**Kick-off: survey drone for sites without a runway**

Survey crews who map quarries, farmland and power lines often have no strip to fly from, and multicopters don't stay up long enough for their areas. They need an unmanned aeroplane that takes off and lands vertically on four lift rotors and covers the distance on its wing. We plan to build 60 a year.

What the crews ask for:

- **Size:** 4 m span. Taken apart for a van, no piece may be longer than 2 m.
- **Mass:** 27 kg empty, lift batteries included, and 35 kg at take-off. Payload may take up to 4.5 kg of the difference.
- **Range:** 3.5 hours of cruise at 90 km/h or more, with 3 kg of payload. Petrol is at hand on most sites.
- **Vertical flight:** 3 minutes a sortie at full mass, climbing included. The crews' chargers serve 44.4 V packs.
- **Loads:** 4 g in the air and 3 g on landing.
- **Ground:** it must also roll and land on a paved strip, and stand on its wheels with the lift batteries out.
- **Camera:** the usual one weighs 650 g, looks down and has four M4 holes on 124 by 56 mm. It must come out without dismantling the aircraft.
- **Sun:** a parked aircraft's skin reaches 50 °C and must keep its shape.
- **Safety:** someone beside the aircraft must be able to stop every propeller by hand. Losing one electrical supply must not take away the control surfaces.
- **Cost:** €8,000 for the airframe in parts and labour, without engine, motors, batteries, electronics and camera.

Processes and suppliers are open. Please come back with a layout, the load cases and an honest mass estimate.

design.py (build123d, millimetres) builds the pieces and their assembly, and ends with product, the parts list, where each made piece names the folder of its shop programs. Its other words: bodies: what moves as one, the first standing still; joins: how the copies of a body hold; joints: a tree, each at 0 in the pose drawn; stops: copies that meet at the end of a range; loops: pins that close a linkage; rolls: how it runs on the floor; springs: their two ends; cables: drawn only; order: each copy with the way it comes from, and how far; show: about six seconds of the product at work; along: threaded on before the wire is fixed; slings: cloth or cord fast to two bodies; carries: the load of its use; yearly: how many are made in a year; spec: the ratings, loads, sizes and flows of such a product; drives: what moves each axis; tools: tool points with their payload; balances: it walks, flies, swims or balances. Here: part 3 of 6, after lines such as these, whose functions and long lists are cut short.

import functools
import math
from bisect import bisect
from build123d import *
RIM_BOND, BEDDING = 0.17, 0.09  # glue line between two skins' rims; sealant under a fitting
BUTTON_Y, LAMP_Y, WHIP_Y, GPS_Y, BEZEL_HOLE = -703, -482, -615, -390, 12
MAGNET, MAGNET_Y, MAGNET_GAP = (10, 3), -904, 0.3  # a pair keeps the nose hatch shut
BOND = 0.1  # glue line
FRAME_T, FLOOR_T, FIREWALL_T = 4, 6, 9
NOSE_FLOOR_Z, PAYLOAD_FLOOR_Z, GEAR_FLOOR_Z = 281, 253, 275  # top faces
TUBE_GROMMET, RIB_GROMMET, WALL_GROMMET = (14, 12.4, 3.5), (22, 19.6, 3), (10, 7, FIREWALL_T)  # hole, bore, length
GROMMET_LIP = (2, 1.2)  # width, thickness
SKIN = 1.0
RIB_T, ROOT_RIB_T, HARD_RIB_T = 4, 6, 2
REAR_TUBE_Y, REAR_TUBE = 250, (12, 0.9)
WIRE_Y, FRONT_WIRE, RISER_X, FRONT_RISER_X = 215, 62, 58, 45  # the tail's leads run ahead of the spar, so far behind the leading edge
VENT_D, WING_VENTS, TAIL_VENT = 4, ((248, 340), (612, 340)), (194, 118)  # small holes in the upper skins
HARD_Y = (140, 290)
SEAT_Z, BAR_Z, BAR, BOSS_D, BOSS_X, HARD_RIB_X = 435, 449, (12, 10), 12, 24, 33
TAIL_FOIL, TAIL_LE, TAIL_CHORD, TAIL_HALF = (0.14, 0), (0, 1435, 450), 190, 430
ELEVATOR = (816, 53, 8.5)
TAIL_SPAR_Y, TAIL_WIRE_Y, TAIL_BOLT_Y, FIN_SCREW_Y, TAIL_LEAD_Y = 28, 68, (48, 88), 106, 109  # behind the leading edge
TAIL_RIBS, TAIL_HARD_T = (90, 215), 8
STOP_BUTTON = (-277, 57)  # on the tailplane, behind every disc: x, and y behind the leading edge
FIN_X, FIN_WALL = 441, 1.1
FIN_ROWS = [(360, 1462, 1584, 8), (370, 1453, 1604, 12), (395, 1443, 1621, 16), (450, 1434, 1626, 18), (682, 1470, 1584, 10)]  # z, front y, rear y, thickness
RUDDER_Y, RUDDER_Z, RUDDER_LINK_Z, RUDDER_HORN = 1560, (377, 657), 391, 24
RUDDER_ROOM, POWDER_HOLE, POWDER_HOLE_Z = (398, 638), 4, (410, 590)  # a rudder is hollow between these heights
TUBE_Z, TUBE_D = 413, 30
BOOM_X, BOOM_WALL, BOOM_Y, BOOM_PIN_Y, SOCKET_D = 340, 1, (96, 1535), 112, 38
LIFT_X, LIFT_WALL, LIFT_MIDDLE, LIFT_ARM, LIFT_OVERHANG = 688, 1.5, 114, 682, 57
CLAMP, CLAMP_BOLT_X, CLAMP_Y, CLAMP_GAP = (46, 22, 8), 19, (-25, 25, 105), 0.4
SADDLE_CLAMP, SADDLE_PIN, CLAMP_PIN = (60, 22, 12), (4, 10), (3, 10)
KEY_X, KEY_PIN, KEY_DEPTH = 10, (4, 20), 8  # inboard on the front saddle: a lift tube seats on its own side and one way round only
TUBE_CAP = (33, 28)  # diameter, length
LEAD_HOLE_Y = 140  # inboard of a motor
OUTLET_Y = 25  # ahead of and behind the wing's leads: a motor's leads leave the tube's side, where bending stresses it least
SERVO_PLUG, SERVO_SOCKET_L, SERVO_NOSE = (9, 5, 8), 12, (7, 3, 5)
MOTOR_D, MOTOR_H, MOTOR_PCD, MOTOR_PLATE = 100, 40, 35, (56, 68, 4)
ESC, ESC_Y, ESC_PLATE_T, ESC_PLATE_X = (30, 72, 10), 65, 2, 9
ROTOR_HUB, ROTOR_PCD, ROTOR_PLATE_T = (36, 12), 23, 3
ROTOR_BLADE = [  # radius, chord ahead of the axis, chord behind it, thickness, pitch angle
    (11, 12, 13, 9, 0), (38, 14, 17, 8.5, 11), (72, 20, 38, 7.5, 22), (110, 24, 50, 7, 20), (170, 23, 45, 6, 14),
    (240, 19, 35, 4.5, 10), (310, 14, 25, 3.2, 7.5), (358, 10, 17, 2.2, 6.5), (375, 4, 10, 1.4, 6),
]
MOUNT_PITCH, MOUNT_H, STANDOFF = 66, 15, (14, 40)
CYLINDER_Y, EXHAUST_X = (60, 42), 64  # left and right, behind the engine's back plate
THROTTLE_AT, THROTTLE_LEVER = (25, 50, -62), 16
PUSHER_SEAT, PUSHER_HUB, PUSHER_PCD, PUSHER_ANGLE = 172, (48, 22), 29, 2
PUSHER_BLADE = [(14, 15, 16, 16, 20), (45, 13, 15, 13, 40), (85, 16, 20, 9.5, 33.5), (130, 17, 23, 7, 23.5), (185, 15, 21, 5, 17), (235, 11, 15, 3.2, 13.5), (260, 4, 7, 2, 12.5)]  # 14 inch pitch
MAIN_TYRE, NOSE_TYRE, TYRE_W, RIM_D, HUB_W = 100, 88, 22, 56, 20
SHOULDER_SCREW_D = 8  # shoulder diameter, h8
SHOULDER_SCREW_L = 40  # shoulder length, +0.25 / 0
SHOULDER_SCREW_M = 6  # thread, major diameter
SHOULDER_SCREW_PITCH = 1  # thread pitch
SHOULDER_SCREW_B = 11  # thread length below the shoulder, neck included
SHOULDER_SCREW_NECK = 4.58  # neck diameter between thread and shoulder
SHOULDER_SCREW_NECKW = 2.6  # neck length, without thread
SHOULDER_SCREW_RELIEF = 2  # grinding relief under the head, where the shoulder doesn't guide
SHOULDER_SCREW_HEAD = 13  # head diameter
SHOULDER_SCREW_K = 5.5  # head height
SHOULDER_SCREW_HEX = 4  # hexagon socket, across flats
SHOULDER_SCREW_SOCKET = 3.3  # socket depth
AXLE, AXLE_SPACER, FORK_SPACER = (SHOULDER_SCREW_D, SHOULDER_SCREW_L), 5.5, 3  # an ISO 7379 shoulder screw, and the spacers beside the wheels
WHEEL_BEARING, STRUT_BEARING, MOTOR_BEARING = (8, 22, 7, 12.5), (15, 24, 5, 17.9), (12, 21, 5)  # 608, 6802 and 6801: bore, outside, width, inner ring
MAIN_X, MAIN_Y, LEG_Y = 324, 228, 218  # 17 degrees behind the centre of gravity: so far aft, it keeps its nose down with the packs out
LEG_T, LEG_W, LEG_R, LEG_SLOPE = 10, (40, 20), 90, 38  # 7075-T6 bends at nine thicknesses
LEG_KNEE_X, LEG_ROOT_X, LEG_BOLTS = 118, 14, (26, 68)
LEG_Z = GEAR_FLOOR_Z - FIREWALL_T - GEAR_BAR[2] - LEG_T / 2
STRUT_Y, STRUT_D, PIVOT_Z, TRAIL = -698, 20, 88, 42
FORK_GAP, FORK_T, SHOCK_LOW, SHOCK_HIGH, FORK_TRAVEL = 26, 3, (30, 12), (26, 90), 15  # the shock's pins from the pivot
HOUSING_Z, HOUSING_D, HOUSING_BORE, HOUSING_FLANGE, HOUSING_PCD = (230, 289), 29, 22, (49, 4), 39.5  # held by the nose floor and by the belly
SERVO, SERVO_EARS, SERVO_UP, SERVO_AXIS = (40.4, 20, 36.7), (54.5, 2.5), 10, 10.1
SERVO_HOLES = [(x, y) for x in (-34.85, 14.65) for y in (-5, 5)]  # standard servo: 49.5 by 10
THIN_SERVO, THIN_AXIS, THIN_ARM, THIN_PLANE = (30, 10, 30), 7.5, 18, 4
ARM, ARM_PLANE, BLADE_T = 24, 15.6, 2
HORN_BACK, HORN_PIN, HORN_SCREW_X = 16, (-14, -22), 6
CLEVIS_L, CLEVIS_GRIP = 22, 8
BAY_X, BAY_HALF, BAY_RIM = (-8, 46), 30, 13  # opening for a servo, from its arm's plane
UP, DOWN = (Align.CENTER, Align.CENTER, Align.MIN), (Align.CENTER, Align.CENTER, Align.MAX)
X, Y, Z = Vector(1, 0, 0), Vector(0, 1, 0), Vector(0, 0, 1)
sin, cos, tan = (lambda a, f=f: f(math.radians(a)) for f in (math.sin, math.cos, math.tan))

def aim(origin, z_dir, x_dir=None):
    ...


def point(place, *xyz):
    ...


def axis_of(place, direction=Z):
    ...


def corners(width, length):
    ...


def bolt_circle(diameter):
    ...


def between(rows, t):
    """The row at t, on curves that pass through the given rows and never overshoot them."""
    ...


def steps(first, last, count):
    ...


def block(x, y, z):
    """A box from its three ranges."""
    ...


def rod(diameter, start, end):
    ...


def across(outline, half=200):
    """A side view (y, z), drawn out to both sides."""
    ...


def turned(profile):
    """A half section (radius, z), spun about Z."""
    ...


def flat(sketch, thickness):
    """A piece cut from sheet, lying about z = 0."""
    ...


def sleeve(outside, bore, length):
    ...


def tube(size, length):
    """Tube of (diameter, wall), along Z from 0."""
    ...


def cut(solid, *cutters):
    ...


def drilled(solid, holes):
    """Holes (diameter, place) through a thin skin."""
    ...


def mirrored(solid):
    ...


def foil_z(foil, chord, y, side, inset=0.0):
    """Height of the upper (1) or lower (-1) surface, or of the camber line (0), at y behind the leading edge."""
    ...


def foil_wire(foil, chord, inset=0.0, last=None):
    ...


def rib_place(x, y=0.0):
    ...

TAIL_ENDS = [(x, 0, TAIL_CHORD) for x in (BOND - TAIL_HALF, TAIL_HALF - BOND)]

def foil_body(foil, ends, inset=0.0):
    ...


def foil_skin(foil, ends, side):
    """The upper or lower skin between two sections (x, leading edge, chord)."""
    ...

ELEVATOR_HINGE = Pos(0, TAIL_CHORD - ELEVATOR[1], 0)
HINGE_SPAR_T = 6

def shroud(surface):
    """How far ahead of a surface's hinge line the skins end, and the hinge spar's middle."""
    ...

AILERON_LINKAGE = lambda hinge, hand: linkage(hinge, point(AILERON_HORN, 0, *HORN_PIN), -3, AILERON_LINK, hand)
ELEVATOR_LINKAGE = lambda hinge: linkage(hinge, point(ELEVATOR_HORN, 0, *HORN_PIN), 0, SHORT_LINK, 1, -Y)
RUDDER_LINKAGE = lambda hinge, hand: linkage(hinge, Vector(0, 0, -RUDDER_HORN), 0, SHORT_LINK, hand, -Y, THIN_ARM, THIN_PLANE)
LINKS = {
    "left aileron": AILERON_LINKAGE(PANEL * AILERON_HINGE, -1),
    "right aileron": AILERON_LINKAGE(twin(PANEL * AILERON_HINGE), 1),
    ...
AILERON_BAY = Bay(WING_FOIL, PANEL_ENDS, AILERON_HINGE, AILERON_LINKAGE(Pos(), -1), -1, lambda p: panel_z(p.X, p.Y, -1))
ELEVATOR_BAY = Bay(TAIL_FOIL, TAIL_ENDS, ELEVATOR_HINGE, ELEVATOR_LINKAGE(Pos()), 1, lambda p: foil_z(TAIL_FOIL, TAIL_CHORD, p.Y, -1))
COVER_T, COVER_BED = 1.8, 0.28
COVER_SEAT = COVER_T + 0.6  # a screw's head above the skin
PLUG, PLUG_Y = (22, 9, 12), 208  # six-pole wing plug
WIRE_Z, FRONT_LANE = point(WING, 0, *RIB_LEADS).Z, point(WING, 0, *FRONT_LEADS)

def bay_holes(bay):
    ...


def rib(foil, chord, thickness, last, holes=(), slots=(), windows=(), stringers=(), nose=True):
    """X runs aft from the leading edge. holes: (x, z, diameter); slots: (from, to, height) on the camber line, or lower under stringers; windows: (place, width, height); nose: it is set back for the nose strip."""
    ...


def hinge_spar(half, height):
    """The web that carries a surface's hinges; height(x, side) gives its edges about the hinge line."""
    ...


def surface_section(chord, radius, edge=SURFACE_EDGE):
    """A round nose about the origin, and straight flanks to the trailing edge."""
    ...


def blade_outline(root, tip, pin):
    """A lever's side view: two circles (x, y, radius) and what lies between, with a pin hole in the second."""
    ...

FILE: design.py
def make_control_horn():
    blade = flat(blade_outline((0, 0, 7), (*HORN_PIN, 3), 2.1), BLADE_T).moved(rib_place(0))
    with BuildPart() as horn:
        add(blade)
        split(bisect_by=Plane.XY, keep=Keep.BOTTOM)
        Box(2 * HORN_SCREW_X + 6, 17, 2, align=DOWN)
        with GridLocations(2 * HORN_SCREW_X, 0, 2, 1):
            Hole(1.2)
    return horn.part


def make_servo_case():
    """Its ears lie on z = 0 and its shaft is Z."""
    with BuildPart() as case:
        with Locations((SERVO_AXIS - SERVO[0] / 2, 0, SERVO_UP)):
            Box(*SERVO, align=DOWN)
        fillet(case.edges().filter_by(Axis.Z), 1)
        with BuildSketch():
            with Locations((SERVO_AXIS - SERVO[0] / 2, 0)):
                RectangleRounded(SERVO_EARS[0], SERVO[1], 1.6)
            with Locations(*SERVO_HOLES):
                Circle(2, mode=Mode.SUBTRACT)
        extrude(amount=SERVO_EARS[1])
        with Locations((0, 0, SERVO_UP)):
            Cylinder(6.5, 1.6, align=UP)
            with Locations((-8, 0)):
                Cylinder(5, 1.6, align=UP)
            with Locations((0, 0, 1.6)):
                Hole(3, 8)
    return case.part


def servo_output(spline, plane, arm, hub):
    """The splined shaft with its arm, which points to +X."""
    lever = flat(blade_outline((0, 0, hub), (arm, 0, 3), 2.1), BLADE_T).moved(Pos(0, 0, plane))
    with BuildPart() as output:
        add(lever)
        with Locations((0, 0, plane)):
            Cylinder(hub - 0.5, 3.4, align=DOWN)
            Cylinder(spline / 2, 11.9, align=DOWN)
            Cylinder(spline / 2 - 0.3, 2.4, align=UP)
    return output.part


def make_servo_output():
    return servo_output(5.9, ARM_PLANE, ARM, 5)


def make_thin_servo_case():
    with BuildPart() as case:
        with Locations((THIN_AXIS - THIN_SERVO[0] / 2, 0, 0)):
            Box(*THIN_SERVO, align=DOWN)
        fillet(case.edges().filter_by(Axis.Z), 1)
        Hole(2.55, 8)
    return case.part


def make_thin_servo_output():
    return servo_output(5, THIN_PLANE, THIN_ARM, 4)


def make_clevis():
    """Its pin is Z; the far cheek is tapped M1.6 and the shank M3."""
    with BuildPart() as clevis:
        with BuildSketch():
            with Locations((5, 0)):
                SlotOverall(16, 6)
        extrude(amount=3, both=True)
        add(rod(5.6, (11, 0, 0), (CLEVIS_L, 0, 0)))
        Box(20, 7, BLADE_T + 0.2, mode=Mode.SUBTRACT)
        Hole(0.8)
        Cylinder(1.025, 3, align=UP, mode=Mode.SUBTRACT)
        add(rod(3, (CLEVIS_L - CLEVIS_GRIP - 2, 0, 0), (CLEVIS_L, 0, 0)), mode=Mode.SUBTRACT)
    return clevis.part


def make_clevis_pin():
    """Its shoulder seats on the far cheek."""
    return socket_screw([(0, -6), (0.8, -6), (0.8, -4.1), (1, -4.1), (1, 0), (1.9, 0), (1.9, 1.6), (0, 1.6)], 1.5, 1)


def servo_frame(bay):
    """Bonded inside the lower skin, round the opening; it takes the cover's screws."""
    ring = cut(bay.prism(BAY_RIM, 3, (-40, bay.top)) & bay.body(SKIN + BOND), bay.prism(0, 0, (-50, 10)))
    return cut(ring, [rod(2.4, point(p, 0, 0, 1), point(p, 0, 0, -12)) for p in bay.screws])


def servo_cover(bay):
    """It lies on the lower skin and carries the servo on two posts."""
    plate = cut(bay.prism(BAY_RIM, 4, (-40, bay.arm.Z - 4)) & bay.body(-COVER_T), [rod(7, point(p, 0, 0, 6), point(p, 0, 0, -3)) for p in bay.screws])
    seats = [rod(7, point(p, 0, 0, COVER_SEAT), point(p, 0, 0, -3)) for p in bay.screws]
    plate = cut(plate.fuse(*seats), bay.body(-COVER_BED))
    posts = []
    for (x, _), way in zip(SERVO_HOLES[::2], (-1, 1)):
        ends = [point(bay.case, x - way * 4.2, 0, 0), point(bay.case, x + way * 4, 0, -9)]
        posts.append(block(sorted(p.X for p in ends), sorted(p.Y for p in ends), (-40, bay.arm.Z + 9)) & bay.body(-COVER_T / 2))
    pilots = [rod(2.4, point(bay.case, x, y, 1), point(bay.case, x, y, -10)) for x, y in SERVO_HOLES]
    slot = block((-3, 3), (bay.arm.Y - 18, bay.arm.Y + 18), (-40, 0))
    return cut(plate.fuse(*posts), pilots, slot, [rod(3.3, point(p, 0, 0, 6), point(p, 0, 0, -3)) for p in bay.screws])


def make_left_servo_frame():
    return servo_frame(AILERON_BAY)


def make_right_servo_frame():
    return mirrored(servo_frame(AILERON_BAY))


def make_elevator_servo_frame():
    return servo_frame(ELEVATOR_BAY)


def make_left_servo_cover():
    return servo_cover(AILERON_BAY)


def make_right_servo_cover():
    return mirrored(servo_cover(AILERON_BAY))


def make_elevator_servo_cover():
    return servo_cover(ELEVATOR_BAY)


# ======== Tail ========

TAIL_SKIN_END = ELEVATOR_HINGE.position.Y - shroud(ELEVATOR)[0]
TAIL_RIB_END = ELEVATOR_HINGE.position.Y - shroud(ELEVATOR)[1] - HINGE_SPAR_T / 2
TAIL_LEAD_X, TAIL_PLUG_Z, TAIL_LEAD_HOLE = 10, 438, 15  # the tailplane's leads hang out of these holes, and are plugged in by hand before it is set down
CRUSH_SLEEVE, TAIL_SEAT = (8, 4.3, 11, 1.5), 10.5  # outside, bore, flange and its thickness; its flat seat on a hard rib lies so far under the chord
TAIL_SLOT = (TAIL_WIRE_Y - 12, TAIL_WIRE_Y + 12, 13)
TAIL_LEADS = {"left rudder": BOOM_X + TAIL_LEAD_X, "elevator": BOOM_X - TAIL_LEAD_X, "right rudder": -BOOM_X - TAIL_LEAD_X, "stop": TAIL_LEAD_X - BOOM_X}


def tail_skin(side):
    return foil_skin(TAIL_FOIL, TAIL_ENDS, side) & block((-500, 500), (-1, TAIL_SKIN_END), (-50, 50))


def stop_seat():
    """The stop button's place on the upper skin, its Z square to it."""
    (x, y), high = STOP_BUTTON, lambda at: foil_z(TAIL_FOIL, TAIL_CHORD, at, 1)
    return aim((x, y, high(y)), (0, high(y - 0.5) - high(y + 0.5), 1), X)


def tail_upper_holes():
    return [(BEZEL_HOLE, stop_seat()), *((VENT_D, Pos(s * TAIL_VENT[0], TAIL_VENT[1], foil_z(TAIL_FOIL, TAIL_CHORD, TAIL_VENT[1], 1))) for s in (1, -1))]


def make_tail_upper_skin():
    return drilled(tail_skin(1), tail_upper_holes())


def tail_lower_holes():
    under = lambda x, y: aim((x, y, foil_z(TAIL_FOIL, TAIL_CHORD, y, -1)), -Z, X)
    bolts = [(CRUSH_SLEEVE[0] + 0.5, under(s * BOOM_X, y)) for s in (1, -1) for y in TAIL_BOLT_Y]
    return [*bolts, *((TAIL_LEAD_HOLE, under(x, TAIL_LEAD_Y)) for x in TAIL_LEADS.values()), *bay_holes(ELEVATOR_BAY)]


def make_tail_lower_skin():
    return drilled(cut(tail_skin(-1), ELEVATOR_BAY.prism(0, 0).moved(ELEVATOR_HINGE)), tail_lower_holes())


def make_tail_rib():
    return rib(TAIL_FOIL, TAIL_CHORD, RIB_T, TAIL_RIB_END, [(TAIL_SPAR_Y, 0, REAR_TUBE[0] + 2 * BOND)], [(44, 100, 12)])


def tail_hard_blank():
    seats = [(Pos(y, -TAIL_SEAT - 3), CRUSH_SLEEVE[0] + 1, 6) for y in TAIL_BOLT_Y]
    return rib(TAIL_FOIL, TAIL_CHORD, TAIL_HARD_T, TAIL_RIB_END, [(TAIL_SPAR_Y, 0, REAR_TUBE[0] + 2 * BOND), (FIN_SCREW_Y, 0, 4)], [TAIL_SLOT], seats)


def make_tail_hard_rib():
    """Tapped M4 through its height for a boom, and through its face for a fin."""
    return cut(tail_hard_blank(), [rod(4, (y, -20, 0), (y, 20, 0)) for y in TAIL_BOLT_Y])


def make_elevator_spar():
    return hinge_spar(TAIL_HALF, lambda x, side: foil_z(TAIL_FOIL, TAIL_CHORD, TAIL_RIB_END + HINGE_SPAR_T, side, SKIN + BOND))


def make_tail_spar():
    return tube(REAR_TUBE, 2 * FIN_X)


def fin_size(z):
    """Leading edge, chord and foil of a fin at the height z: rounded below the tailplane, straight above it."""
    (z0, *low), (z1, *high) = FIN_ROWS[-2:]
    front, rear, thick = between(FIN_ROWS[:-1], z)[1:] if z < z0 else [a + (b - a) * (z - z0) / (z1 - z0) for a, b in zip(low, high)]
    return front, rear - front, (thick / (rear - front), 0)

def fin_section(z, room=False):
    """The fins' own origin lies in their middle plane, at the tailplane's leading edge."""
    front, chord, foil = fin_size(z)
    if room:
        front, chord, foil = front + 2.5, chord - 10, ((foil[0] * chord - 2 * FIN_WALL) / (chord - 10), 0)
    return foil_wire(foil, chord, last=RUDDER_Y - 11 - front if room else None).moved(aim((0, front - TAIL_LE[1], z - TAIL_LE[2]), Z, Y))


def rudder_radius(z):
    front, chord, foil = fin_size(z)
    return foil_z(foil, chord, RUDDER_Y - front, 1)


RUDDER_ROWS = (RUDDER_Z[0], FIN_ROWS[2][0], 420, TAIL_LE[2], RUDDER_Z[1])
FIN = Pos(FIN_X, *TAIL_LE[1:])
FIN_SERVO = point(FIN.inverse(), *LINKS["left rudder"]["case"].position)
FIN_COVER, FIN_COVER_PITCH = (54, 32, 2), 43
FIN_COVER_AT = FIN_SERVO + Vector(-THIN_SERVO[1] / 2, THIN_AXIS - THIN_SERVO[0] / 2, THIN_SERVO[2] / 2 + 1)
FIN_SCREW_SEAT, FIN_WASHER = 3.7, (9, 4.3, 0.8)
RUDDER_PINS = ((FIN_ROWS[0][0], 28), (FIN_ROWS[-1][0] - 40, 40))  # from z, length


def make_left_fin():
    rise, hinge, stub = lambda z: z - TAIL_LE[2], RUDDER_Y - TAIL_LE[1], TAIL_HALF - FIN_X
    below = Solid.make_loft([fin_section(z) for z in (360, 365, 373, 385, 403, 425, TAIL_LE[2])])
    above = Solid.make_loft([fin_section(z) for z in (TAIL_LE[2], FIN_ROWS[-1][0])], ruled=True)
    fairing = foil_body(TAIL_FOIL, [(stub, 0, TAIL_CHORD), (-1, 0, TAIL_CHORD)]) & block((-20, 20), (-1, hinge - 9), (-20, 20))
    gap = [(hinge - rudder_radius(z) - 0.7, rise(z) + more) for z, more in zip(RUDDER_ROWS, (-0.5, 0, 0, 0, 0.5))]
    y, z = FIN_COVER_AT.Y, FIN_COVER_AT.Z
    servo_y = (y - THIN_SERVO[0] / 2 - 0.2, y + THIN_SERVO[0] / 2 + 0.2)
    core = block((-20, 20), (y - FIN_COVER[0] / 2 - 1.5, y + FIN_COVER[0] / 2 + 1.5), (FIN_SERVO.Z - 9, z + FIN_COVER[1] / 2 + 2))
    bosses = [rod(d, (-20, at, 0), (20, at, 0)) for d, at in ((REAR_TUBE[0] + 5, TAIL_SPAR_Y), (14, FIN_SCREW_Y))]
    room = cut(Solid.make_loft([fin_section(z, True) for z in (381, 397, 421, TAIL_LE[2] + 1, FIN_ROWS[-1][0] - 2)], ruled=True), core, bosses)
    return cut(
        below.fuse(above, fairing), room, across([*gap, (300, gap[-1][1]), (300, gap[0][1])], 20),
        block((-20, THIN_SERVO[1] / 2), servo_y, (FIN_SERVO.Z - 0.2, FIN_SERVO.Z + THIN_SERVO[2] + 0.2)),  # servo
        block((-20, FIN_COVER_AT.X), (y - FIN_COVER[0] / 2 - 0.3, y + FIN_COVER[0] / 2 + 0.3), (z - FIN_COVER[1] / 2 - 0.3, z + FIN_COVER[1] / 2 + 0.3)),
        block((-20, 4.6), (FIN_SERVO.Y - 13, FIN_SERVO.Y + 13), (FIN_SERVO.Z - 7.5, FIN_SERVO.Z)) - block((-21, 5), (servo_y[1], 300), (FIN_SERVO.Z - 0.2, 0)),  # its arm
        [rod(1.8, (-10, y + s * FIN_COVER_PITCH / 2, z), (3.5, y + s * FIN_COVER_PITCH / 2, z)) for s in (1, -1)],
        block((-3.5, 4.5), (TAIL_WIRE_Y - 9, TAIL_WIRE_Y + 5.5), (z, 0)), block((stub - 1, 4.5), (TAIL_WIRE_Y - 9, TAIL_WIRE_Y + 5.5), (-7.5, 5)),  # its lead and plug; the powder leaves this way
        rod(REAR_TUBE[0] + 0.3, (stub - 1, TAIL_SPAR_Y, 0), (1, TAIL_SPAR_Y, 0)),
        rod(4.4, (stub - 1, FIN_SCREW_Y, 0), (20, FIN_SCREW_Y, 0)), rod(FIN_WASHER[0] + 0.6, (FIN_SCREW_SEAT, FIN_SCREW_Y, 0), (20, FIN_SCREW_Y, 0)),
        rod(2.1, (0, hinge, -200), (0, hinge, 300)),
    )


def make_right_fin():
    return mirrored(make_left_fin())


def rudder_room(z):
    """The hollow's section, from behind the pins to where it is 1 wide."""
    radius, chord = rudder_radius(z), sum(fin_size(z)[:2]) - RUDDER_Y
    half = lambda y: radius + (0.7 - radius) * y / chord - FIN_WALL
    last = chord * (radius - FIN_WALL - 0.5) / (radius - 0.7)
    return Wire.make_polygon([(s * half(y), y, z - RUDDER_LINK_Z) for s, y in ((1, 3), (1, last), (-1, last), (-1, 3))])


def make_left_rudder():
    """Its origin lies on the hinge line, level with the horn. Printed hollow; the powder leaves through its nose."""
    wires = [surface_section(sum(fin_size(z)[:2]) - RUDDER_Y, rudder_radius(z), 0.7).moved(aim((0, 0, z - RUDDER_LINK_Z), Z, Y)) for z in RUDDER_ROWS]
    horn = flat(blade_outline((-4, 14, 7.5), (-RUDDER_HORN, 0, 3), 2.2), BLADE_T)
    pins = [rod(2.3, (0, 0, z - RUDDER_LINK_Z - 1), (0, 0, z + length - RUDDER_LINK_Z + 1)) for z, length in RUDDER_PINS]
    room = Solid.make_loft([rudder_room(z) for z in (RUDDER_ROOM[0], *RUDDER_ROWS[2:4], RUDDER_ROOM[1])], ruled=True)
    holes = [rod(POWDER_HOLE, (0, -10, z - RUDDER_LINK_Z), (0, 4, z - RUDDER_LINK_Z)) for z in POWDER_HOLE_Z]
    return cut(Solid.make_loft(wires, ruled=True).fuse(horn), pins, holes, room)


def make_right_rudder():
    return mirrored(make_left_rudder())


def make_fin_cover():
    with BuildSketch() as cover:
        RectangleRounded(*FIN_COVER[:2], 2)
        with GridLocations(FIN_COVER_PITCH, 0, 2, 1):
            Circle(1.25, mode=Mode.SUBTRACT)
    return flat(cover.sketch, FIN_COVER[2])


# ======== Booms ========


def flanged(size, length):
    """The half section of a sleeve (outside, bore, flange, its thickness) that reaches a length beyond its flange."""
    outside, bore, flange, thick = size
    return [(bore / 2, 0), (flange / 2, 0), (flange / 2, thick), (outside / 2, thick), (outside / 2, thick + length), (bore / 2, thick + length)]


CRUSH_Z, CRUSH_L = -SOCKET_D / 2 - CRUSH_SLEEVE[3], TAIL_LE[2] - TAIL_SEAT - TUBE_Z + SOCKET_D / 2  # its flange under the boom's axis; from there to the hard rib
CRUSH_PROFILE = flanged(CRUSH_SLEEVE, CRUSH_L)
BOOM_HOLES = [(CRUSH_SLEEVE[0] + 2 * BOND, TAIL_LE[1] + y, way) for y in TAIL_BOLT_Y for way in (Z, -Z)]  # through one wall: diameter, y, side
PIN_HOLE = 6.2
SOCKET_BORE, SOCKET_PAD, PIN_BOSS = TUBE_D + 0.3, 10, 41.2
SOCKET_WAIST, SOCKET_MOUTH, CAP_GAP = (34.5, 174, 268), 26, 0.2  # diameter, from y, to y; the boom's plug looks through the mouth, however the boom is turned
LIMITER = (8, 5.5, 12, 1.5)  # outside, bore, flange and its thickness: a socket's screws are tightened on these, not on the nylon
LIMITER_PROFILE = flanged(LIMITER, SOCKET_PAD)
PINCH_Y, PINCH_Z, PINCH_W, PINCH_SLIT = (160, 302), -24, 12, 1.5  # two screws draw the slit socket shut on its boom
BOOM_PLUG_Y = BOOM_Y[0] - 3  # the socket's front, where the wing's lead is plugged on by hand; a cap then covers the plug


def make_tail_boom():
    """Along Y from its front end."""
    boom = tube((TUBE_D, BOOM_WALL), BOOM_Y[1] - BOOM_Y[0]).moved(aim((0, 0, 0), Y))
    holes = [rod(d, Y * (y - BOOM_Y[0]), Y * (y - BOOM_Y[0]) + way * 20) for d, y, way in BOOM_HOLES]
    return cut(boom, holes, rod(PIN_HOLE, (-20, BOOM_PIN_Y - BOOM_Y[0], 0), (20, BOOM_PIN_Y - BOOM_Y[0], 0)))


def make_crush_sleeve():
    """Bonded through a tail socket and both walls of its boom. A tail bolt draws the hard rib on to it, metal on metal."""
    return turned(CRUSH_PROFILE)


def make_socket_limiter():
    return turned(LIMITER_PROFILE)


def make_boom_plug_holder():
    with BuildSketch() as disc:
        Circle(TUBE_D / 2 - BOOM_WALL - BOND)
        Rectangle(PLUG[0] + 2 * BOND, PLUG[1] + 2 * BOND, mode=Mode.SUBTRACT)
    return flat(disc.sketch, FLOOR_T)


def socket_body():
    """A boom socket and its cap, as one solid. Its origin lies on the boom's axis at y = 0."""
    front, rear, top, r = BOOM_Y[0], HARD_Y[1] + 22, SEAT_Z - TUBE_Z, SOCKET_D / 2
    nose, (waist, first, last) = FRONT_LANE.Y - 6, SOCKET_WAIST
    outside = [(7, nose), (r - 4, nose + 12), (r, front + 3), (r, first - 4), (waist / 2, first), (waist / 2, last), (r, last + 4), (r, rear)]
    with BuildPart() as body:
        add(turned([(0, nose), *outside, (SOCKET_BORE / 2 + 1, rear), (SOCKET_BORE / 2, rear - 1), (0, rear - 1)]).moved(aim((0, 0, 0), Y, -Z)))
        with BuildSketch(Plane.XY.offset(top)):
            with Locations(*[(0, y) for y in HARD_Y]):
                RectangleRounded(2 * BOSS_X + 16, 20, 6)
            with Locations((0, (front + rear) / 2 - 3)):
                SlotOverall(rear - front - 4, 16, rotation=90)
        extrude(amount=-SOCKET_PAD)
        with BuildSketch():  # the leads rise to the wing in this pylon
            with Locations((0, nose + 21)):
                SlotOverall(40, 12, rotation=90)
        extrude(amount=top)
        add(rod(14, (-r, BOOM_PIN_Y, 0), (r, BOOM_PIN_Y, 0)))
        with BuildSketch(Plane.YZ):
            with Locations(*[(y, PINCH_Z + 4) for y in PINCH_Y]):
                RectangleRounded(14, 20, 5.5)
        extrude(amount=PINCH_W / 2, both=True)
    return body.part


def pin_hole():
    return rod(PIN_HOLE, (-25, BOOM_PIN_Y, 0), (25, BOOM_PIN_Y, 0))


def make_boom_socket():
    top, rear = SEAT_Z - TUBE_Z, HARD_Y[1] + 23
    bolts = [rod(d, (x, y, top - SOCKET_PAD), (x, y, z)) for x in (BOSS_X, -BOSS_X) for y in HARD_Y for d, z in ((LIMITER[0] + 2 * BOND, top), (LIMITER[2] + 0.4, -SOCKET_D / 2))]
    pinch = [block((-PINCH_SLIT / 2, PINCH_SLIT / 2), (BOOM_PIN_Y + 12, rear), (-40, 0)), *(rod(4.4, (-10, y, PINCH_Z), (10, y, PINCH_Z)) for y in PINCH_Y)]
    bores = [rod(d, (0, y, 0), (0, rear, 0)) for d, y in ((SOCKET_BORE, BOOM_Y[0]), (SOCKET_MOUTH, 0))]
    return cut(socket_body(), block((-40, 40), (0, BOOM_PLUG_Y), (-40, 40)), *bores, bolts, pinch, pin_hole())


def make_socket_cap():
    """The boom's pin passes through its two ears; it keeps the plug from backing out."""
    back, r = BOOM_PLUG_Y - CAP_GAP, SOCKET_D / 2 + CAP_GAP
    with BuildPart() as ears:
        with BuildSketch(Plane.YZ):
            with Locations((BOOM_PIN_Y, 0)):
                Circle(6)
                Rectangle(BOOM_PIN_Y - back + 3, 12, align=(Align.MAX, Align.CENTER))
        extrude(amount=PIN_BOSS / 2, both=True)
    with BuildPart() as cap:
        add(socket_body() & block((-40, 40), (0, back), (-40, 40)))
        add(cut(ears.part, block((-r, r), (back, 200), (-40, 40))))
    pocket = block((-PLUG[1] / 2 - 1, PLUG[1] / 2 + 1), (BOOM_PLUG_Y - PLUG[2] - 0.5, back), (-PLUG[0] / 2 - 1, PLUG[0] / 2 + 1))
    return cut(cap.part, pin_hole(), pocket, block((-3.2, 3.2), (FRONT_LANE.Y - 2, back), (0, SEAT_Z - TUBE_Z)))


def make_tail_socket():
    """Its origin lies on the boom's axis, under the tailplane's leading edge."""
    front, end, rear, r, rise = 31, BOOM_Y[1] - TAIL_LE[1], TAIL_LEAD_Y + 14, SOCKET_D / 2 - 1, TAIL_LE[2] - TUBE_Z
    shell = turned([(0, front), (r - 1, front), (r, front + 2), (r, rear - 8), (r - 6, rear), (0, rear)])
    with BuildPart() as socket:
        add(shell.moved(aim((0, 0, 0), Y, -Z)))
        with BuildSketch(Plane.XY.offset(4)):
            with Locations((0, (front + rear) / 2 - 1)):
                RectangleRounded(20, rear - front - 10, 6)
            with Locations((0, TAIL_LEAD_Y - 1)):
                SlotCenterToCenter(2 * TAIL_LEAD_X, TAIL_LEAD_HOLE + 4)
        extrude(amount=rise - 4)
        add([rod(12, (0, y, -SOCKET_D / 2), (0, y, 0)) for y in TAIL_BOLT_Y])
    tailplane = foil_body(TAIL_FOIL, [(-50, 0, TAIL_CHORD), (50, 0, TAIL_CHORD)], -2 * BEDDING).moved(Pos(0, 0, rise))
    wide, long = SERVO_PLUG[1] / 2 + 0.15, SERVO_PLUG[0] / 2 + 0.15
    leads = [block((x - wide, x + wide), (TAIL_LEAD_Y - long, TAIL_LEAD_Y + long), (0, rise)) for x in (TAIL_LEAD_X, -TAIL_LEAD_X)]
    bolts = [rod(CRUSH_SLEEVE[0] + 2 * BOND, (0, y, -30), (0, y, rise)) for y in TAIL_BOLT_Y]
    return cut(socket.part, tailplane, rod(SOCKET_BORE, (0, 0, 0), (0, end, 0)), rod(TUBE_D - 3, (0, 0, 0), (0, TAIL_LEAD_Y + 5, 0)), leads, bolts)


PIN_L, PIN_EYE, PIN_RING = 45, 41.8, 11.75  # the eye's distance from the head; the ring's radius


def make_boom_pin():
    """Clevis pin ISO 2341 B, 6 x 45."""
    pin = turned([(0, -PIN_L), (2.2, -PIN_L), (3, 1.4 - PIN_L), (3, 0), (5, 0), (5, 1.4), (4.4, 2), (0, 2)])
    return cut(pin, rod(1.6, (-5, 0, -PIN_EYE), (5, 0, -PIN_EYE)))


def make_pin_ring():
    with BuildPart() as ring:
        Torus(PIN_RING, 0.5)
    return ring.part


# ======== Lift tubes, motors and rotors ========

LIFT_HALF = LIFT_ARM + LIFT_OVERHANG
LIFT_HOLES = [  # through one wall of the left tube: diameter, y, side
    *((SADDLE_PIN[0] + 0.1, y - LIFT_MIDDLE, Z) for y in HARD_Y),
    *((CLAMP_PIN[0] + 0.05, way * (LIFT_ARM - CLAMP_Y[1]), Z) for way in (-1, 1)),
    *((TUBE_GROMMET[0], WIRE_Y + way * OUTLET_Y - LIFT_MIDDLE, -X) for way in (-1, 1)),
    *((TUBE_GROMMET[0], way * (LIFT_ARM - LEAD_HOLE_Y), -Z) for way in (-1, 1)),
]


def make_left_lift_tube():
    pipe = tube((TUBE_D, LIFT_WALL), 2 * LIFT_HALF).moved(aim((0, -LIFT_HALF, 0), Y))
    return cut(pipe, [rod(d, Y * y, Y * y + side * 20) for d, y, side in LIFT_HOLES])


def make_right_lift_tube():
    return mirrored(make_left_lift_tube())


def make_tube_cap():
    """Pushed over the tube's end, which lies on z = 0."""
    r, bore, wall = TUBE_CAP[0] / 2, TUBE_D / 2 - 0.04, 2
    return turned([(0, 0), (bore, 0), (bore, wall - TUBE_CAP[1]), (r, wall - TUBE_CAP[1]), (r, wall - 1.2), (r - 1.2, wall), (0, wall)])


def make_grommet(hole, bore, length):
    inner, outer = bore / 2, hole / 2
    return turned([(inner, -length), (outer, -length), (outer, 0), (outer + GROMMET_LIP[0], 0), (outer + GROMMET_LIP[0], GROMMET_LIP[1]), (inner, GROMMET_LIP[1])])


def clamp_outline(size):
    """Half of a split clamp, seen along the tube."""
    with BuildSketch() as half:
        with Locations((0, (size[1] + CLAMP_GAP) / 2)):
            Rectangle(size[0], size[1] - CLAMP_GAP)
        fillet(half.vertices().group_by(Axis.Y)[-1], 1.5)
        Circle(TUBE_D / 2, mode=Mode.SUBTRACT)
    return half.sketch


def clamp_half(size, x, hole):
    return cut(flat(clamp_outline(size), size[2]), [rod(hole, (s * x, 0, 0), (s * x, 30, 0)) for s in (1, -1)])


def make_upper_clamp():
    """Tapped M3 through, for the motor plate from above and the lower half from below. A dowel in it stands the motor upright."""
    return cut(clamp_half(CLAMP, CLAMP_BOLT_X, 3), rod(CLAMP_PIN[0] - 0.02, (0, 0, 0), (0, 30, 0)))


def make_lower_clamp():
    """Tapped M3 for the controller's plate."""
    return cut(clamp_half(CLAMP, CLAMP_BOLT_X, 3.4), [rod(3, (x, 0, 0), (x, 30, 0)) for x in (ESC_PLATE_X, -ESC_PLATE_X)])


def make_saddle_clamp():
    """The upper half is dowelled and bonded to the tube; the second hole takes the key."""
    key = rod(KEY_PIN[0] - 0.02, (-KEY_X, 0, 0), (-KEY_X, 30, 0))
    return cut(clamp_half(SADDLE_CLAMP, BOSS_X, 5.5), rod(SADDLE_PIN[0] - 0.02, (0, 0, 0), (0, 30, 0)), key)


MOTOR_PLATE_SCREWS = corners(2 * CLAMP_BOLT_X, 2 * CLAMP_Y[1])
ESC_SCREWS = [(0, ESC_Y + y) for y in (-24, 24)]
ESC_PLATE_SCREWS = [(x, y) for x in (ESC_PLATE_X, -ESC_PLATE_X) for y in CLAMP_Y[1:]]


def make_motor_plate():
    with BuildSketch() as plate:
        RectangleRounded(*MOTOR_PLATE[:2], 8)
        Circle(8, mode=Mode.SUBTRACT)
        with Locations(*bolt_circle(MOTOR_PCD)):
            Circle(2.25, mode=Mode.SUBTRACT)
        with Locations(*MOTOR_PLATE_SCREWS):
            Circle(1.7, mode=Mode.SUBTRACT)
    return flat(plate.sketch, MOTOR_PLATE[2])


def make_controller_plate():
    with BuildSketch() as plate:
        with Locations((0, ESC_Y)):
            RectangleRounded(ESC[0], CLAMP_Y[2] - CLAMP_Y[1] + 10, 3)
        with Locations(*ESC_SCREWS, *ESC_PLATE_SCREWS):
            Circle(1.7, mode=Mode.SUBTRACT)
    return flat(plate.sketch, ESC_PLATE_T)


def make_motor_controller():
    with BuildPart() as controller:
        Box(*ESC, align=DOWN)
        with Locations((0, 0, -ESC[2])), GridLocations(4, 0, 7, 1):
            Box(2, ESC[1] - 10, 2.5, align=UP, mode=Mode.SUBTRACT)
        with Locations(*[(x, y - ESC_Y) for x, y in ESC_SCREWS]):
            Hole(1.5, 6)
    return controller.part


def make_motor_base():
    base = turned([(8, 0), (27, 0), (28, 1), (28, 5), (46, 6), (46, 8), (14, 8), (14, 30), (10.5, 30), (10.5, 25), (9.5, 25), (9.5, 10), (10.5, 10), (10.5, 5), (8, 5)])
    with BuildPart() as part:
        add(base)
        with PolarLocations(37, 8):
            Hole(6, 20)
        with Locations(*bolt_circle(MOTOR_PCD)):
            Hole(2, 7.5)
    return part.part


def make_motor_windings():
    """36 wound teeth on a spoked carrier."""
    with BuildPart() as stator:
        with BuildSketch(Plane.XY.offset(11)):
            Circle(32)
            Circle(14, mode=Mode.SUBTRACT)
            with PolarLocations(22.5, 6):
                Circle(6, mode=Mode.SUBTRACT)
            with PolarLocations(37, 36):
                Rectangle(14, 4.6)
        extrude(amount=17)
    return stator.part


def make_motor_bearing():
    return sleeve(MOTOR_BEARING[1], MOTOR_BEARING[0], MOTOR_BEARING[2])


def make_motor_bell():
    r = MOTOR_D / 2
    bell = turned([(0, 2), (7.3, 2), (7.3, 4.95), (5.98, 4.95), (5.98, 30.05), (7.3, 30.05), (7.3, 32), (17, 32), (r - 5, 29.5), (r - 5, 9), (r - 1, 9), (r, 10), (r, 30), (r - 2, 32.5), (18, 38), (17, MOTOR_H), (5, MOTOR_H), (5, MOTOR_H + 6), (0, MOTOR_H + 6)])
    with BuildPart() as part:
        add(bell)
        with BuildSketch(Plane.XY.offset(28)):
            Circle(r - 6)
            Circle(21, mode=Mode.SUBTRACT)
            with PolarLocations(r / 2, 6):
                Rectangle(r, 8, mode=Mode.SUBTRACT)
        extrude(amount=MOTOR_H, mode=Mode.SUBTRACT)
        with Locations(*[(x, y, MOTOR_H) for x, y in bolt_circle(ROTOR_PCD)]):
            Hole(1.5, 6.5)
    return part.part


def propeller(rows, hub, bore, pcd, hole):
    """Two blades for turning anticlockwise about Z, on a hub that stands on z = 0."""
    wires = []
    for share in steps(0, 1, 15):
        radius, ahead, behind, thick, angle = between(rows, rows[0][0] + (rows[-1][0] - rows[0][0]) * (share + 0.12 * sin(180 * share) ** 2 * (2 * share - 1)))
        chord = ahead + behind
        wires.append(foil_wire((thick / chord, 0.03), chord).moved(Pos(radius, 0, hub[1] / 2) * Rot(angle, 0, 0) * aim((0, ahead, -0.02 * chord), -X, -Y)))
    blade = Solid.make_loft(wires)
    with BuildPart() as part:
        Cylinder(hub[0] / 2, hub[1], align=UP)
        with PolarLocations(0, 2):
            add(blade)
        Hole(bore / 2)
        with Locations(*bolt_circle(pcd)):
            Hole(hole / 2)
    return part.part


@functools.cache
def make_anticlockwise_rotor():
    return propeller(ROTOR_BLADE, ROTOR_HUB, 10.05, ROTOR_PCD, 3.2)


def make_clockwise_rotor():
    return mirrored(make_anticlockwise_rotor())


def hub_plate(diameter, bore, pcd, hole, thickness):
    with BuildSketch() as plate:
        Circle(diameter / 2)
        Circle(bore / 2, mode=Mode.SUBTRACT)
        with Locations(*bolt_circle(pcd)):
            Circle(hole / 2, mode=Mode.SUBTRACT)
    return flat(plate.sketch, thickness)


def make_rotor_plate():
    return hub_plate(ROTOR_HUB[0] - 2, 8, ROTOR_PCD, 3.4, ROTOR_PLATE_T)


# ======== Engine and pusher ========

BACK_PLATE_T, EXHAUST_Z, MUFFLER_D, MUFFLER_BOLTS, PUSHER_PLATE_T = 6, -36, 42, (-17, 17), 4


def make_pusher_propeller():
    return propeller(PUSHER_BLADE, PUSHER_HUB, 10.05, PUSHER_PCD, 5.2)


def make_pusher_plate():
    return hub_plate(PUSHER_HUB[0] - 4, 10.4, PUSHER_PCD, 5.5, PUSHER_PLATE_T)


def engine_cylinder():
    """A finned cylinder along Z, with its plug cap; its exhaust flange faces -Y."""
    with BuildPart() as cylinder:
        Cylinder(21, 98, align=UP)
        for z in range(40, 92, 5):
            with BuildSketch(Plane.XY.offset(z)):
                RectangleRounded(62, 60, 16)
            extrude(amount=1.8)
        with Locations((0, 0, 91)), GridLocations(6, 0, 7, 1):
            Box(2, 48, 12, align=UP)
        Cylinder(8, 128, align=UP)
        add(rod(9, (0, 0, 121), (0, -18, 121)))
        with Locations((0, EXHAUST_Z / 2, EXHAUST_X)):
            Box(46, -EXHAUST_Z, 18)
        add([rod(5, (x, EXHAUST_Z, EXHAUST_X), (x, EXHAUST_Z + 11, EXHAUST_X)) for x in MUFFLER_BOLTS], mode=Mode.SUBTRACT)
    return cylinder.part


def make_engine():
    """Crankcase, two opposed cylinders and carburettor; its back plate lies on y = 0."""
    case = turned([(0, 1), (31, 1), (31, 92), (22, 112), (18, 116), (18, 150), (7.55, 150), (7.55, 104), (12, 104), (12, 97.9), (0, 97.9)])
    cylinder, (x, y, z) = engine_cylinder(), THROTTLE_AT
    with BuildPart() as engine:
        with BuildSketch(Plane.XZ):
            RectangleRounded(MOUNT_PITCH + 16, MOUNT_PITCH + 16, 8)
            with Locations(*corners(MOUNT_PITCH, MOUNT_PITCH)):
                Circle(3.3, mode=Mode.SUBTRACT)
        extrude(amount=-BACK_PLATE_T)
        add(case.moved(aim((0, 0, 0), Y, -Z)))
        for side, at in zip((1, -1), CYLINDER_Y):
            add(cylinder.moved(aim((0, at, 0), X * side, Y * side)))
        add(block((-17, x - 6), (y - 17, y + 17), (z - 11, -25)))
        add(rod(24, (0, y + 16, z + 4), (0, y + 27, z + 4)))
        add(rod(16, (0, y + 8, z + 4), (0, y + 27, z + 4)), mode=Mode.SUBTRACT)
        add(rod(5.1, (-10, y, z), (x, y, z)), mode=Mode.SUBTRACT)
        add(rod(5, (-8, y, z - 7), (-8, y - 26, z - 7)))  # fuel nipple
    return engine.part


def make_crankshaft():
    """With the drive hub, along Z; the propeller's seat is z = 0."""
    z = lambda y: y - PUSHER_SEAT
    shaft = turned([(0, z(98)), (11.5, z(98)), (11.5, z(103.9)), (7.5, z(103.9)), (7.5, z(151)), (18, z(151)), (22, z(158)), (22, 0), (5, 0), (5, PUSHER_HUB[1] + 6), (0, PUSHER_HUB[1] + 6)])
    return cut(shaft, [rod(5, (x, y, 0), (x, y, -12)) for x, y in bolt_circle(PUSHER_PCD)])


def make_throttle_shaft():
    lever = flat(blade_outline((0, 0, 5), (THROTTLE_LEVER, 0, 3), 2.1), BLADE_T)
    with BuildPart() as shaft:
        add(lever)
        Cylinder(2.5, THROTTLE_AT[0] + 9.9, align=DOWN)
        Cylinder(4, 5.9, align=DOWN)
    return shaft.part


def make_muffler():
    """Its flange lies on z = 0, and its stack points down."""
    middle = -MUFFLER_D / 2 - 3
    with BuildPart() as can:
        add(rod(MUFFLER_D, (0, -36, middle), (0, 52, middle)))
        fillet(can.edges().filter_by(GeomType.CIRCLE), 4)
        Box(18, 46, 10, align=DOWN)
        add([rod(11, (0, y, -5), (0, y, 2 * middle)) for y in MUFFLER_BOLTS])
        add(rod(17, (0, 37, middle), (0, 37, middle - 66)))
    return cut(can.part, rod(14, (0, 37, middle), (0, 37, middle - 70)), [rod(5.5, (0, y, 1), (0, y, -60)) for y in MUFFLER_BOLTS])


def make_rubber_mount():
    """Rubber buffer 20 x 15 with two M6 studs."""
    return turned([(0, -18), (3, -18), (3, 0), (10, 0), (10, MOUNT_H), (3, MOUNT_H), (3, MOUNT_H + 18), (0, MOUNT_H + 18)])


ENGINE_STANDOFF = [(3, 0), (STANDOFF[0] / 2 - 0.5, 0), (STANDOFF[0] / 2, 0.5), (STANDOFF[0] / 2, STANDOFF[1] - 0.5), (STANDOFF[0] / 2 - 0.5, STANDOFF[1]), (3, STANDOFF[1])]


def make_engine_standoff():
    """Tapped M6 right through."""
    return turned(ENGINE_STANDOFF)


# ======== Undercarriage ========

LEG_FOOT_X = MAIN_X - HUB_W / 2 - AXLE_SPACER - LEG_T / 2
LEG_LINE = [(LEG_ROOT_X, LEG_Z), (LEG_KNEE_X, LEG_Z), (LEG_FOOT_X, LEG_Z - (LEG_FOOT_X - LEG_KNEE_X) * tan(LEG_SLOPE)), (LEG_FOOT_X, MAIN_TYRE / 2 - LEG_W[1] / 2)]
LEG_BENDS = (LEG_SLOPE, 90 - LEG_SLOPE)
LEG_TANGENTS = [(LEG_R + LEG_T / 2) * tan(a / 2) for a in LEG_BENDS]
LEG_TAPER = (LEG_FOOT_X - LEG_KNEE_X) / cos(LEG_SLOPE) - sum(LEG_TANGENTS)
LEG_RAKE = MAIN_Y - LEG_Y


def leg_outline(root, knee, foot):
    """A leg laid flat, from three places along it: parallel to the knee, then tapered and raked aft, then parallel again."""
    rows = [(root, 0, LEG_W[0]), (knee, 0, LEG_W[0]), (knee + LEG_TAPER, LEG_RAKE, LEG_W[1]), (foot, LEG_RAKE, LEG_W[1])]
    return [(x, y - width / 2) for x, y, width in rows] + [(x, y + width / 2) for x, y, width in rows[::-1]]


def make_left_leg():
    """A flat spring; x and z are the aircraft's."""
    shin = aim((LEG_KNEE_X, 0, LEG_LINE[1][1]), (sin(LEG_SLOPE), 0, cos(LEG_SLOPE)), (cos(LEG_SLOPE), 0, -sin(LEG_SLOPE)))
    with BuildPart() as leg:
        with BuildSketch(Plane.XZ):
            with BuildLine():
                FilletPolyline(*LEG_LINE, radius=LEG_R + LEG_T / 2)
                offset(amount=LEG_T / 2, kind=Kind.INTERSECTION)
            make_face()
            with Locations((LEG_ROOT_X - 10, LEG_LINE[0][1]), (LEG_FOOT_X, LEG_LINE[-1][1] - 10)):
                Rectangle(20, 20, mode=Mode.SUBTRACT)
        extrude(amount=LEG_W[0] + LEG_RAKE, both=True)
        with BuildSketch(shin):
            Polygon(*leg_outline(-200, LEG_TANGENTS[0], 600), align=None)
        extrude(amount=200, both=True, mode=Mode.INTERSECT)
        with BuildSketch(Plane.YZ.offset(LEG_FOOT_X)):
            with Locations((LEG_RAKE, MAIN_TYRE / 2)):
                Rectangle(LEG_W[0], LEG_W[0], align=(Align.CENTER, Align.MAX))
                Circle(LEG_W[1] / 2, mode=Mode.SUBTRACT)
                Circle(AXLE[0] / 2 + 0.025)
        extrude(amount=LEG_T, both=True, mode=Mode.SUBTRACT)
        with Locations(*[(x, 0, LEG_Z) for x in LEG_BOLTS]):
            Hole(3.3, 2 * LEG_T)
    return leg.part


def make_right_leg():
    return mirrored(make_left_leg())


HUB_BORE, SPOKES, SPOKE_W, SPOKE_RADII, SPOKE_CORNER = 19.5, 5, 4, (14, 24.5), 2.5
SEAT_FIT, RIM_LIP = 0.01, 2  # a bearing's seat is M7
HUB_SEAT = (WHEEL_BEARING[1] - SEAT_FIT) / 2
HUB_HALF = [(HUB_BORE / 2, WHEEL_BEARING[2]), (HUB_SEAT, WHEEL_BEARING[2]), (HUB_SEAT, 0.3), (HUB_SEAT + 0.3, 0), (RIM_D / 2 + RIM_LIP, 0), (RIM_D / 2 + RIM_LIP, RIM_LIP), (RIM_D / 2, RIM_LIP)]  # radius, depth from the face
WHEEL_HUB = [(r, depth - HUB_W / 2) for r, depth in HUB_HALF] + [(r, HUB_W / 2 - depth) for r, depth in HUB_HALF[::-1]]


def hub_windows():
    with BuildSketch() as windows:
        Circle(SPOKE_RADII[1])
        Circle(SPOKE_RADII[0], mode=Mode.SUBTRACT)
        with PolarLocations(RIM_D / 4, SPOKES):
            Rectangle(RIM_D / 2, SPOKE_W, mode=Mode.SUBTRACT)
        fillet(windows.vertices(), SPOKE_CORNER)
    return windows.sketch


def make_wheel_hub():
    return cut(turned(WHEEL_HUB), flat(hub_windows(), HUB_W + 2))


def make_tyre(diameter):
    """Stretched over the rim's lip into its bed."""
    with BuildPart() as tyre:
        with BuildSketch(Plane.XZ) as section:
            with Locations(((diameter + RIM_D + 4) / 4, 0)):
                Rectangle((diameter - RIM_D - 4) / 2, TYRE_W)
            fillet(section.vertices().group_by(Axis.X)[-1], 10)
            with Locations((RIM_D / 2 + 1.5, 0)):
                Rectangle(3, HUB_W - 4)
        revolve(axis=Axis.Z)
    return tyre.part


def inner_ring(bearing):
    return sleeve(bearing[3], bearing[0], bearing[2])


def outer_ring(bearing):
    return sleeve(bearing[1], bearing[3] + 0.1, bearing[2])


def wheel_spacer(length):
    return sleeve(WHEEL_BEARING[3] - 0.5, AXLE[0] + 0.1, length)


def make_axle_spacer():
    return wheel_spacer(AXLE_SPACER)


def make_fork_spacer():
    return wheel_spacer(FORK_SPACER)


def make_bearing_spacer():
    return wheel_spacer(HUB_W - 2 * WHEEL_BEARING[2])


JOURNAL, STRUT_RING = STRUT_BEARING[0] / 2, STRUT_BEARING[3] - 0.4  # the strut's radius in its bearings; what bears on their inner rings


def make_strut_spacer():
    return sleeve(STRUT_RING, 2 * JOURNAL + 0.1, HOUSING_Z[1] - HOUSING_Z[0] - 2 * STRUT_BEARING[2])


def make_strut_shim():
    return sleeve(STRUT_RING, 2 * JOURNAL + 0.1, TILLER_Z[0] - HOUSING_Z[1])


TILLER_Z = (HOUSING_Z[1] + 1, NOSE_FLOOR_Z + ARM_PLANE + BLADE_T / 2)
TILLER_SCREW_Z = TILLER_Z[0] + 3.6
STRUT_TOP, SHAFT_FLAT, BUSH_D, COLLAR = TILLER_Z[1] - 0.3 - PIVOT_Z, 6.5, 9, (28, 10)
NOSE_STRUT = [(0, -9), (STRUT_D / 2 - 4, -9), (STRUT_D / 2, -5), (STRUT_D / 2, HOUSING_Z[0] - PIVOT_Z - 3), (STRUT_RING / 2, HOUSING_Z[0] - PIVOT_Z - 1), (STRUT_RING / 2, HOUSING_Z[0] - PIVOT_Z), (JOURNAL, HOUSING_Z[0] - PIVOT_Z), (JOURNAL, STRUT_TOP - 0.5), (JOURNAL - 0.5, STRUT_TOP), (0, STRUT_TOP)]
STRUT_TAP, COLLAR_PIN_HOLE = (6, 15), 2.98  # a 3 mm dowel is pressed through collar and strut


def make_nose_strut():
    """Its origin is the fork's pivot. A flat at the top drives the tiller."""
    flat_side = block((-10, -SHAFT_FLAT), (-10, 10), (TILLER_Z[0] - PIVOT_Z, STRUT_TOP + 1))
    top = rod(STRUT_TAP[0], (0, 0, STRUT_TOP - STRUT_TAP[1]), (0, 0, STRUT_TOP))
    return cut(turned(NOSE_STRUT), rod(BUSH_D, (-15, 0, 0), (15, 0, 0)), rod(COLLAR_PIN_HOLE, (-15, 0, SHOCK_HIGH[1]), (15, 0, SHOCK_HIGH[1])), flat_side, top)


def make_pivot_bush():
    return sleeve(BUSH_D + 0.03, 6.1, FORK_GAP - 0.2)


def collar_outline():
    with BuildSketch() as outline:
        Circle(COLLAR[0] / 2)
        Rectangle(8, SHOCK_HIGH[0] + 5, align=(Align.CENTER, Align.MIN))
        fillet([v for v in outline.vertices() if 0 < v.Y < COLLAR[0] / 2], 3.5)
    return outline.sketch


def make_shock_collar():
    return cut(flat(collar_outline(), COLLAR[1]), rod(STRUT_D + 0.05, (0, 0, -10), (0, 0, 10)), rod(COLLAR_PIN_HOLE, (-15, 0, 0), (15, 0, 0)), rod(4.1, (-5, SHOCK_HIGH[0], 0), (5, SHOCK_HIGH[0], 0)))


def make_fork_plate():
    """X runs aft from the pivot."""
    axle = (TRAIL, NOSE_TYRE / 2 - PIVOT_Z)
    with BuildSketch() as plate:
        Polygon((0, 0), axle, SHOCK_LOW, align=None)
        offset(amount=8)
        Circle(3.15, mode=Mode.SUBTRACT)
        with Locations(axle):
            Circle(AXLE[0] / 2 + 0.1, mode=Mode.SUBTRACT)
        with Locations(SHOCK_LOW):
            Circle(2.15, mode=Mode.SUBTRACT)
    return flat(plate.sketch, FORK_T)


def shock_length(angle):
    return (Vector(*SHOCK_HIGH) - Vector(*SHOCK_LOW).rotate(Axis.Z, angle)).length


SHOCK_L, SHOCK_STROKE, SHOCK_SEATS = shock_length(0), shock_length(0) - shock_length(FORK_TRAVEL), (9, 56)


def make_shock_body():
    """Both parts of the shock lie along Z from its lower pin."""
    body = turned([(2.05, 30), (5.5, 30), (5.5, SHOCK_SEATS[1]), (9, SHOCK_SEATS[1]), (9, SHOCK_SEATS[1] + 3), (6, SHOCK_L - 11), (0, SHOCK_L - 11), (0, 45 + SHOCK_STROKE), (4.05, 45 + SHOCK_STROKE), (4.05, 42), (2.05, 42)])
    with BuildPart() as part:
        add(body)
        add(block((-7, 7), (-4.5, 4.5), (SHOCK_L - 12, SHOCK_L + 5)))
    return cut(part.part, block((-4.1, 4.1), (-5, 5), (SHOCK_L - 9, SHOCK_L + 6)), rod(4.1, (-8, 0, SHOCK_L), (8, 0, SHOCK_L)))


def make_shock_rod():
    with BuildPart() as part:
        add(rod(9, (0.1 - FORK_GAP / 2, 0, 0), (FORK_GAP / 2 - 0.1, 0, 0)))
        for diameter, low, high in ((6, 3, SHOCK_SEATS[0]), (18, SHOCK_SEATS[0] - 2, SHOCK_SEATS[0]), (4, SHOCK_SEATS[0], 45), (8, 42, 45)):
            add(rod(diameter, (0, 0, low), (0, 0, high)))
    return cut(part.part, rod(4.1, (-20, 0, 0), (20, 0, 0)))


def make_shock_spring():
    return sleeve(18, 12, SHOCK_SEATS[1] - SHOCK_SEATS[0])


def housing_profile():
    """About the floor's top face."""
    low, high = (z - NOSE_FLOOR_Z for z in HOUSING_Z)
    seat, wide, r, flange = (STRUT_BEARING[1] - SEAT_FIT) / 2, STRUT_BEARING[2], HOUSING_D / 2, HOUSING_FLANGE[0] / 2
    outside = [(r - 0.5, low), (r, low + 0.5), (r, 0), (flange, 0), (flange, HOUSING_FLANGE[1]), (r, HOUSING_FLANGE[1]), (r, high)]
    return [*outside, (seat + 0.3, high), (seat, high - 0.3), (seat, high - wide), (HOUSING_BORE / 2, high - wide), (HOUSING_BORE / 2, low + wide), (seat, low + wide), (seat, low + 0.3), (seat + 0.3, low)]


def make_strut_housing():
    return cut(turned(housing_profile()), [rod(4.5, (x, y, -1), (x, y, 10)) for x, y in bolt_circle(HOUSING_PCD)])


TILLER_HUB = 12.5

def tiller_outline():
    return blade_outline((0, 0, TILLER_HUB), (ARM, 0, 3), 2.1)


def make_tiller():
    """Its top face is z = 0; a set screw from -X bears on the strut's flat."""
    blade, low = tiller_outline(), TILLER_SCREW_Z - TILLER_Z[1]
    with BuildPart() as tiller:
        extrude(blade, amount=-BLADE_T)
        Cylinder(TILLER_HUB, TILLER_Z[1] - TILLER_Z[0], align=DOWN)
        Hole(JOURNAL + 0.02)
        add(rod(3, (0, 0, low), (-15, 0, low)), mode=Mode.SUBTRACT)
    return tiller.part


# ======== Standard parts ========

CAP_HEADS = {2: 3.8, 3: 5.5, 4: 7, 5: 8.5, 6: 10}  # ISO 4762
NUTS = {3: (5.5, 2.4, 4), 4: (7, 3.2, 5), 5: (8, 4.7, 6.2), 6: (10, 5.2, 7)}  # ISO 10511: across flats, hexagon's height, height
TEE_BARREL = 5.3


def socket_screw(head, key, depth):
    top = max(z for _, z in head)
    with BuildPart() as screw:
        add(turned(head))
        with BuildSketch(Plane.XY.offset(top)):
            RegularPolygon(key / 2, 6, major_radius=False)
        extrude(amount=-depth, mode=Mode.SUBTRACT)
    return screw.part


def cap_screw(d, length):
    return socket_screw([(0, -length), (d / 2, -length), (d / 2, 0), (CAP_HEADS[d] / 2, 0), (CAP_HEADS[d] / 2, d), (0, d)], 0.8 * d, 0.55 * d)


def button_screw(d, length):
    r = 0.95 * d if d < 6 else 5.25
    return socket_screw([(0, -length), (d / 2, -length), (d / 2, 0), (r, 0), (r, 0.1 * d), (0.8 * r, 0.35 * d), (0.5 * r, 0.55 * d), (0, 0.55 * d)], 0.6 * d, 0.33 * d)


def tapping_screw(d, length):
    r = 0.95 * d
    return turned([(0, -length), (0.1 * d, -length), (d / 2, 0.8 * d - length), (d / 2, 0), (r, 0), (r, 0.48 * d), (0.65 * r, 0.83 * d), (0, 0.83 * d)])


def stud(d, length):
    with BuildPart() as part:
        Cylinder(d / 2, length, align=DOWN)
    return part.part


def dowel(d, length):
    return turned([(0, 0), (0.4 * d, 0), (d / 2, 0.1 * d), (d / 2, length - 0.1 * d), (0.4 * d, length), (0, length)])


def nut(d, flats, high, collar=0):
    with BuildPart() as part:
        with BuildSketch():
            RegularPolygon(flats / 2, 6, major_radius=False)
        extrude(amount=high)
        if collar:
            Cylinder(0.47 * flats, collar, align=UP)
        Hole(d / 2)
    return part.part


def lock_nut(d):
    return nut(d, *NUTS[d])


def make_magnet():
    with BuildPart() as magnet:
        Cylinder(MAGNET[0] / 2, MAGNET[1], align=UP)
    return magnet.part


def make_tee_nut(d=4, barrel=TEE_BARREL, length=6.9, flange=15, thick=1.1):
    """Its flange lies on z = 0; the four prongs are left undrawn."""
    return turned([(d / 2, -length), (barrel / 2, -length), (barrel / 2, 0), (flange / 2, 0), (flange / 2, thick), (d / 2, thick)])


def make_shoulder_screw_screw():
    down = (Align.CENTER, Align.CENTER, Align.MAX)
    with BuildPart() as screw:
        with Locations((0, 0, SHOULDER_SCREW_L + SHOULDER_SCREW_K)):
            Cylinder(SHOULDER_SCREW_HEAD / 2, SHOULDER_SCREW_K, align=down)
        chamfer(screw.edges().group_by(Axis.Z)[-1], 0.04 * SHOULDER_SCREW_HEAD)
        with BuildSketch(Plane.XY.offset(SHOULDER_SCREW_L + SHOULDER_SCREW_K)):
            RegularPolygon(SHOULDER_SCREW_HEX / 2, 6, major_radius=False)
        extrude(amount=-SHOULDER_SCREW_SOCKET, mode=Mode.SUBTRACT)
        with Locations((0, 0, SHOULDER_SCREW_L)):
            Cylinder(0.47 * SHOULDER_SCREW_D, SHOULDER_SCREW_RELIEF, align=down)
        with Locations((0, 0, SHOULDER_SCREW_L - SHOULDER_SCREW_RELIEF)):
            Cylinder(SHOULDER_SCREW_D / 2, SHOULDER_SCREW_L - SHOULDER_SCREW_RELIEF, align=down)  # the ground shoulder
        chamfer(screw.edges().group_by(Axis.Z)[0], 0.03 * SHOULDER_SCREW_D)
        Cylinder(SHOULDER_SCREW_NECK / 2, SHOULDER_SCREW_NECKW, align=down)
        with Locations((0, 0, -SHOULDER_SCREW_NECKW)):
            Cylinder(SHOULDER_SCREW_M / 2, SHOULDER_SCREW_B - SHOULDER_SCREW_NECKW, align=down)  # the thread, at its major diameter
        chamfer(screw.edges().group_by(Axis.Z)[0], 0.6 * SHOULDER_SCREW_PITCH)
    return screw.part


# ======== Copies, joins and the order of assembly ========

PLACES, BODIES, JOINS, JOINTS, LOOPS, DRIVES, SLINGS = {}, {"airframe": []}, [], [], [], [], []
FLIP = Rot(180, 0, 0)
SIDES = (("left", 1), ("right", -1))
ROTORS = [(f"{end} {side}", s, way) for end, way in (("front", -1), ("rear", 1)) for side, s in SIDES]


def numbers(vector):
    return [round(v, 4) for v in Vector(vector)]


def copies(name, *places, body="airframe"):
    """Enters copies of a piece and gives their names."""
    known = PLACES.setdefault(name, [])
    names = [f"{name}-{len(known) + k + 1}" for k in range(len(places))]
    known += places
    BODIES.setdefault(body, []).extend(names)
    return names


def place_of(copy):
    name, number = copy.rsplit("-", 1)
    return PLACES[name][int(number) - 1]


def placed(name, piece):
    return [place * piece for place in PLACES[name]]


def join(how, these, those):
    JOINS.extend([a, b, how] for a in these for b in those)


def hinge(name, on, place, axis=Z, **more):
    JOINTS.append({"name": name, "type": "hinge", "on": on, "moves": name, "at": numbers(place.position), "axis": numbers(axis_of(place, axis)), **more})


def put(names, way=Z, travel=30):
    return [{"put": names, "from": numbers(way), "travel": travel}]
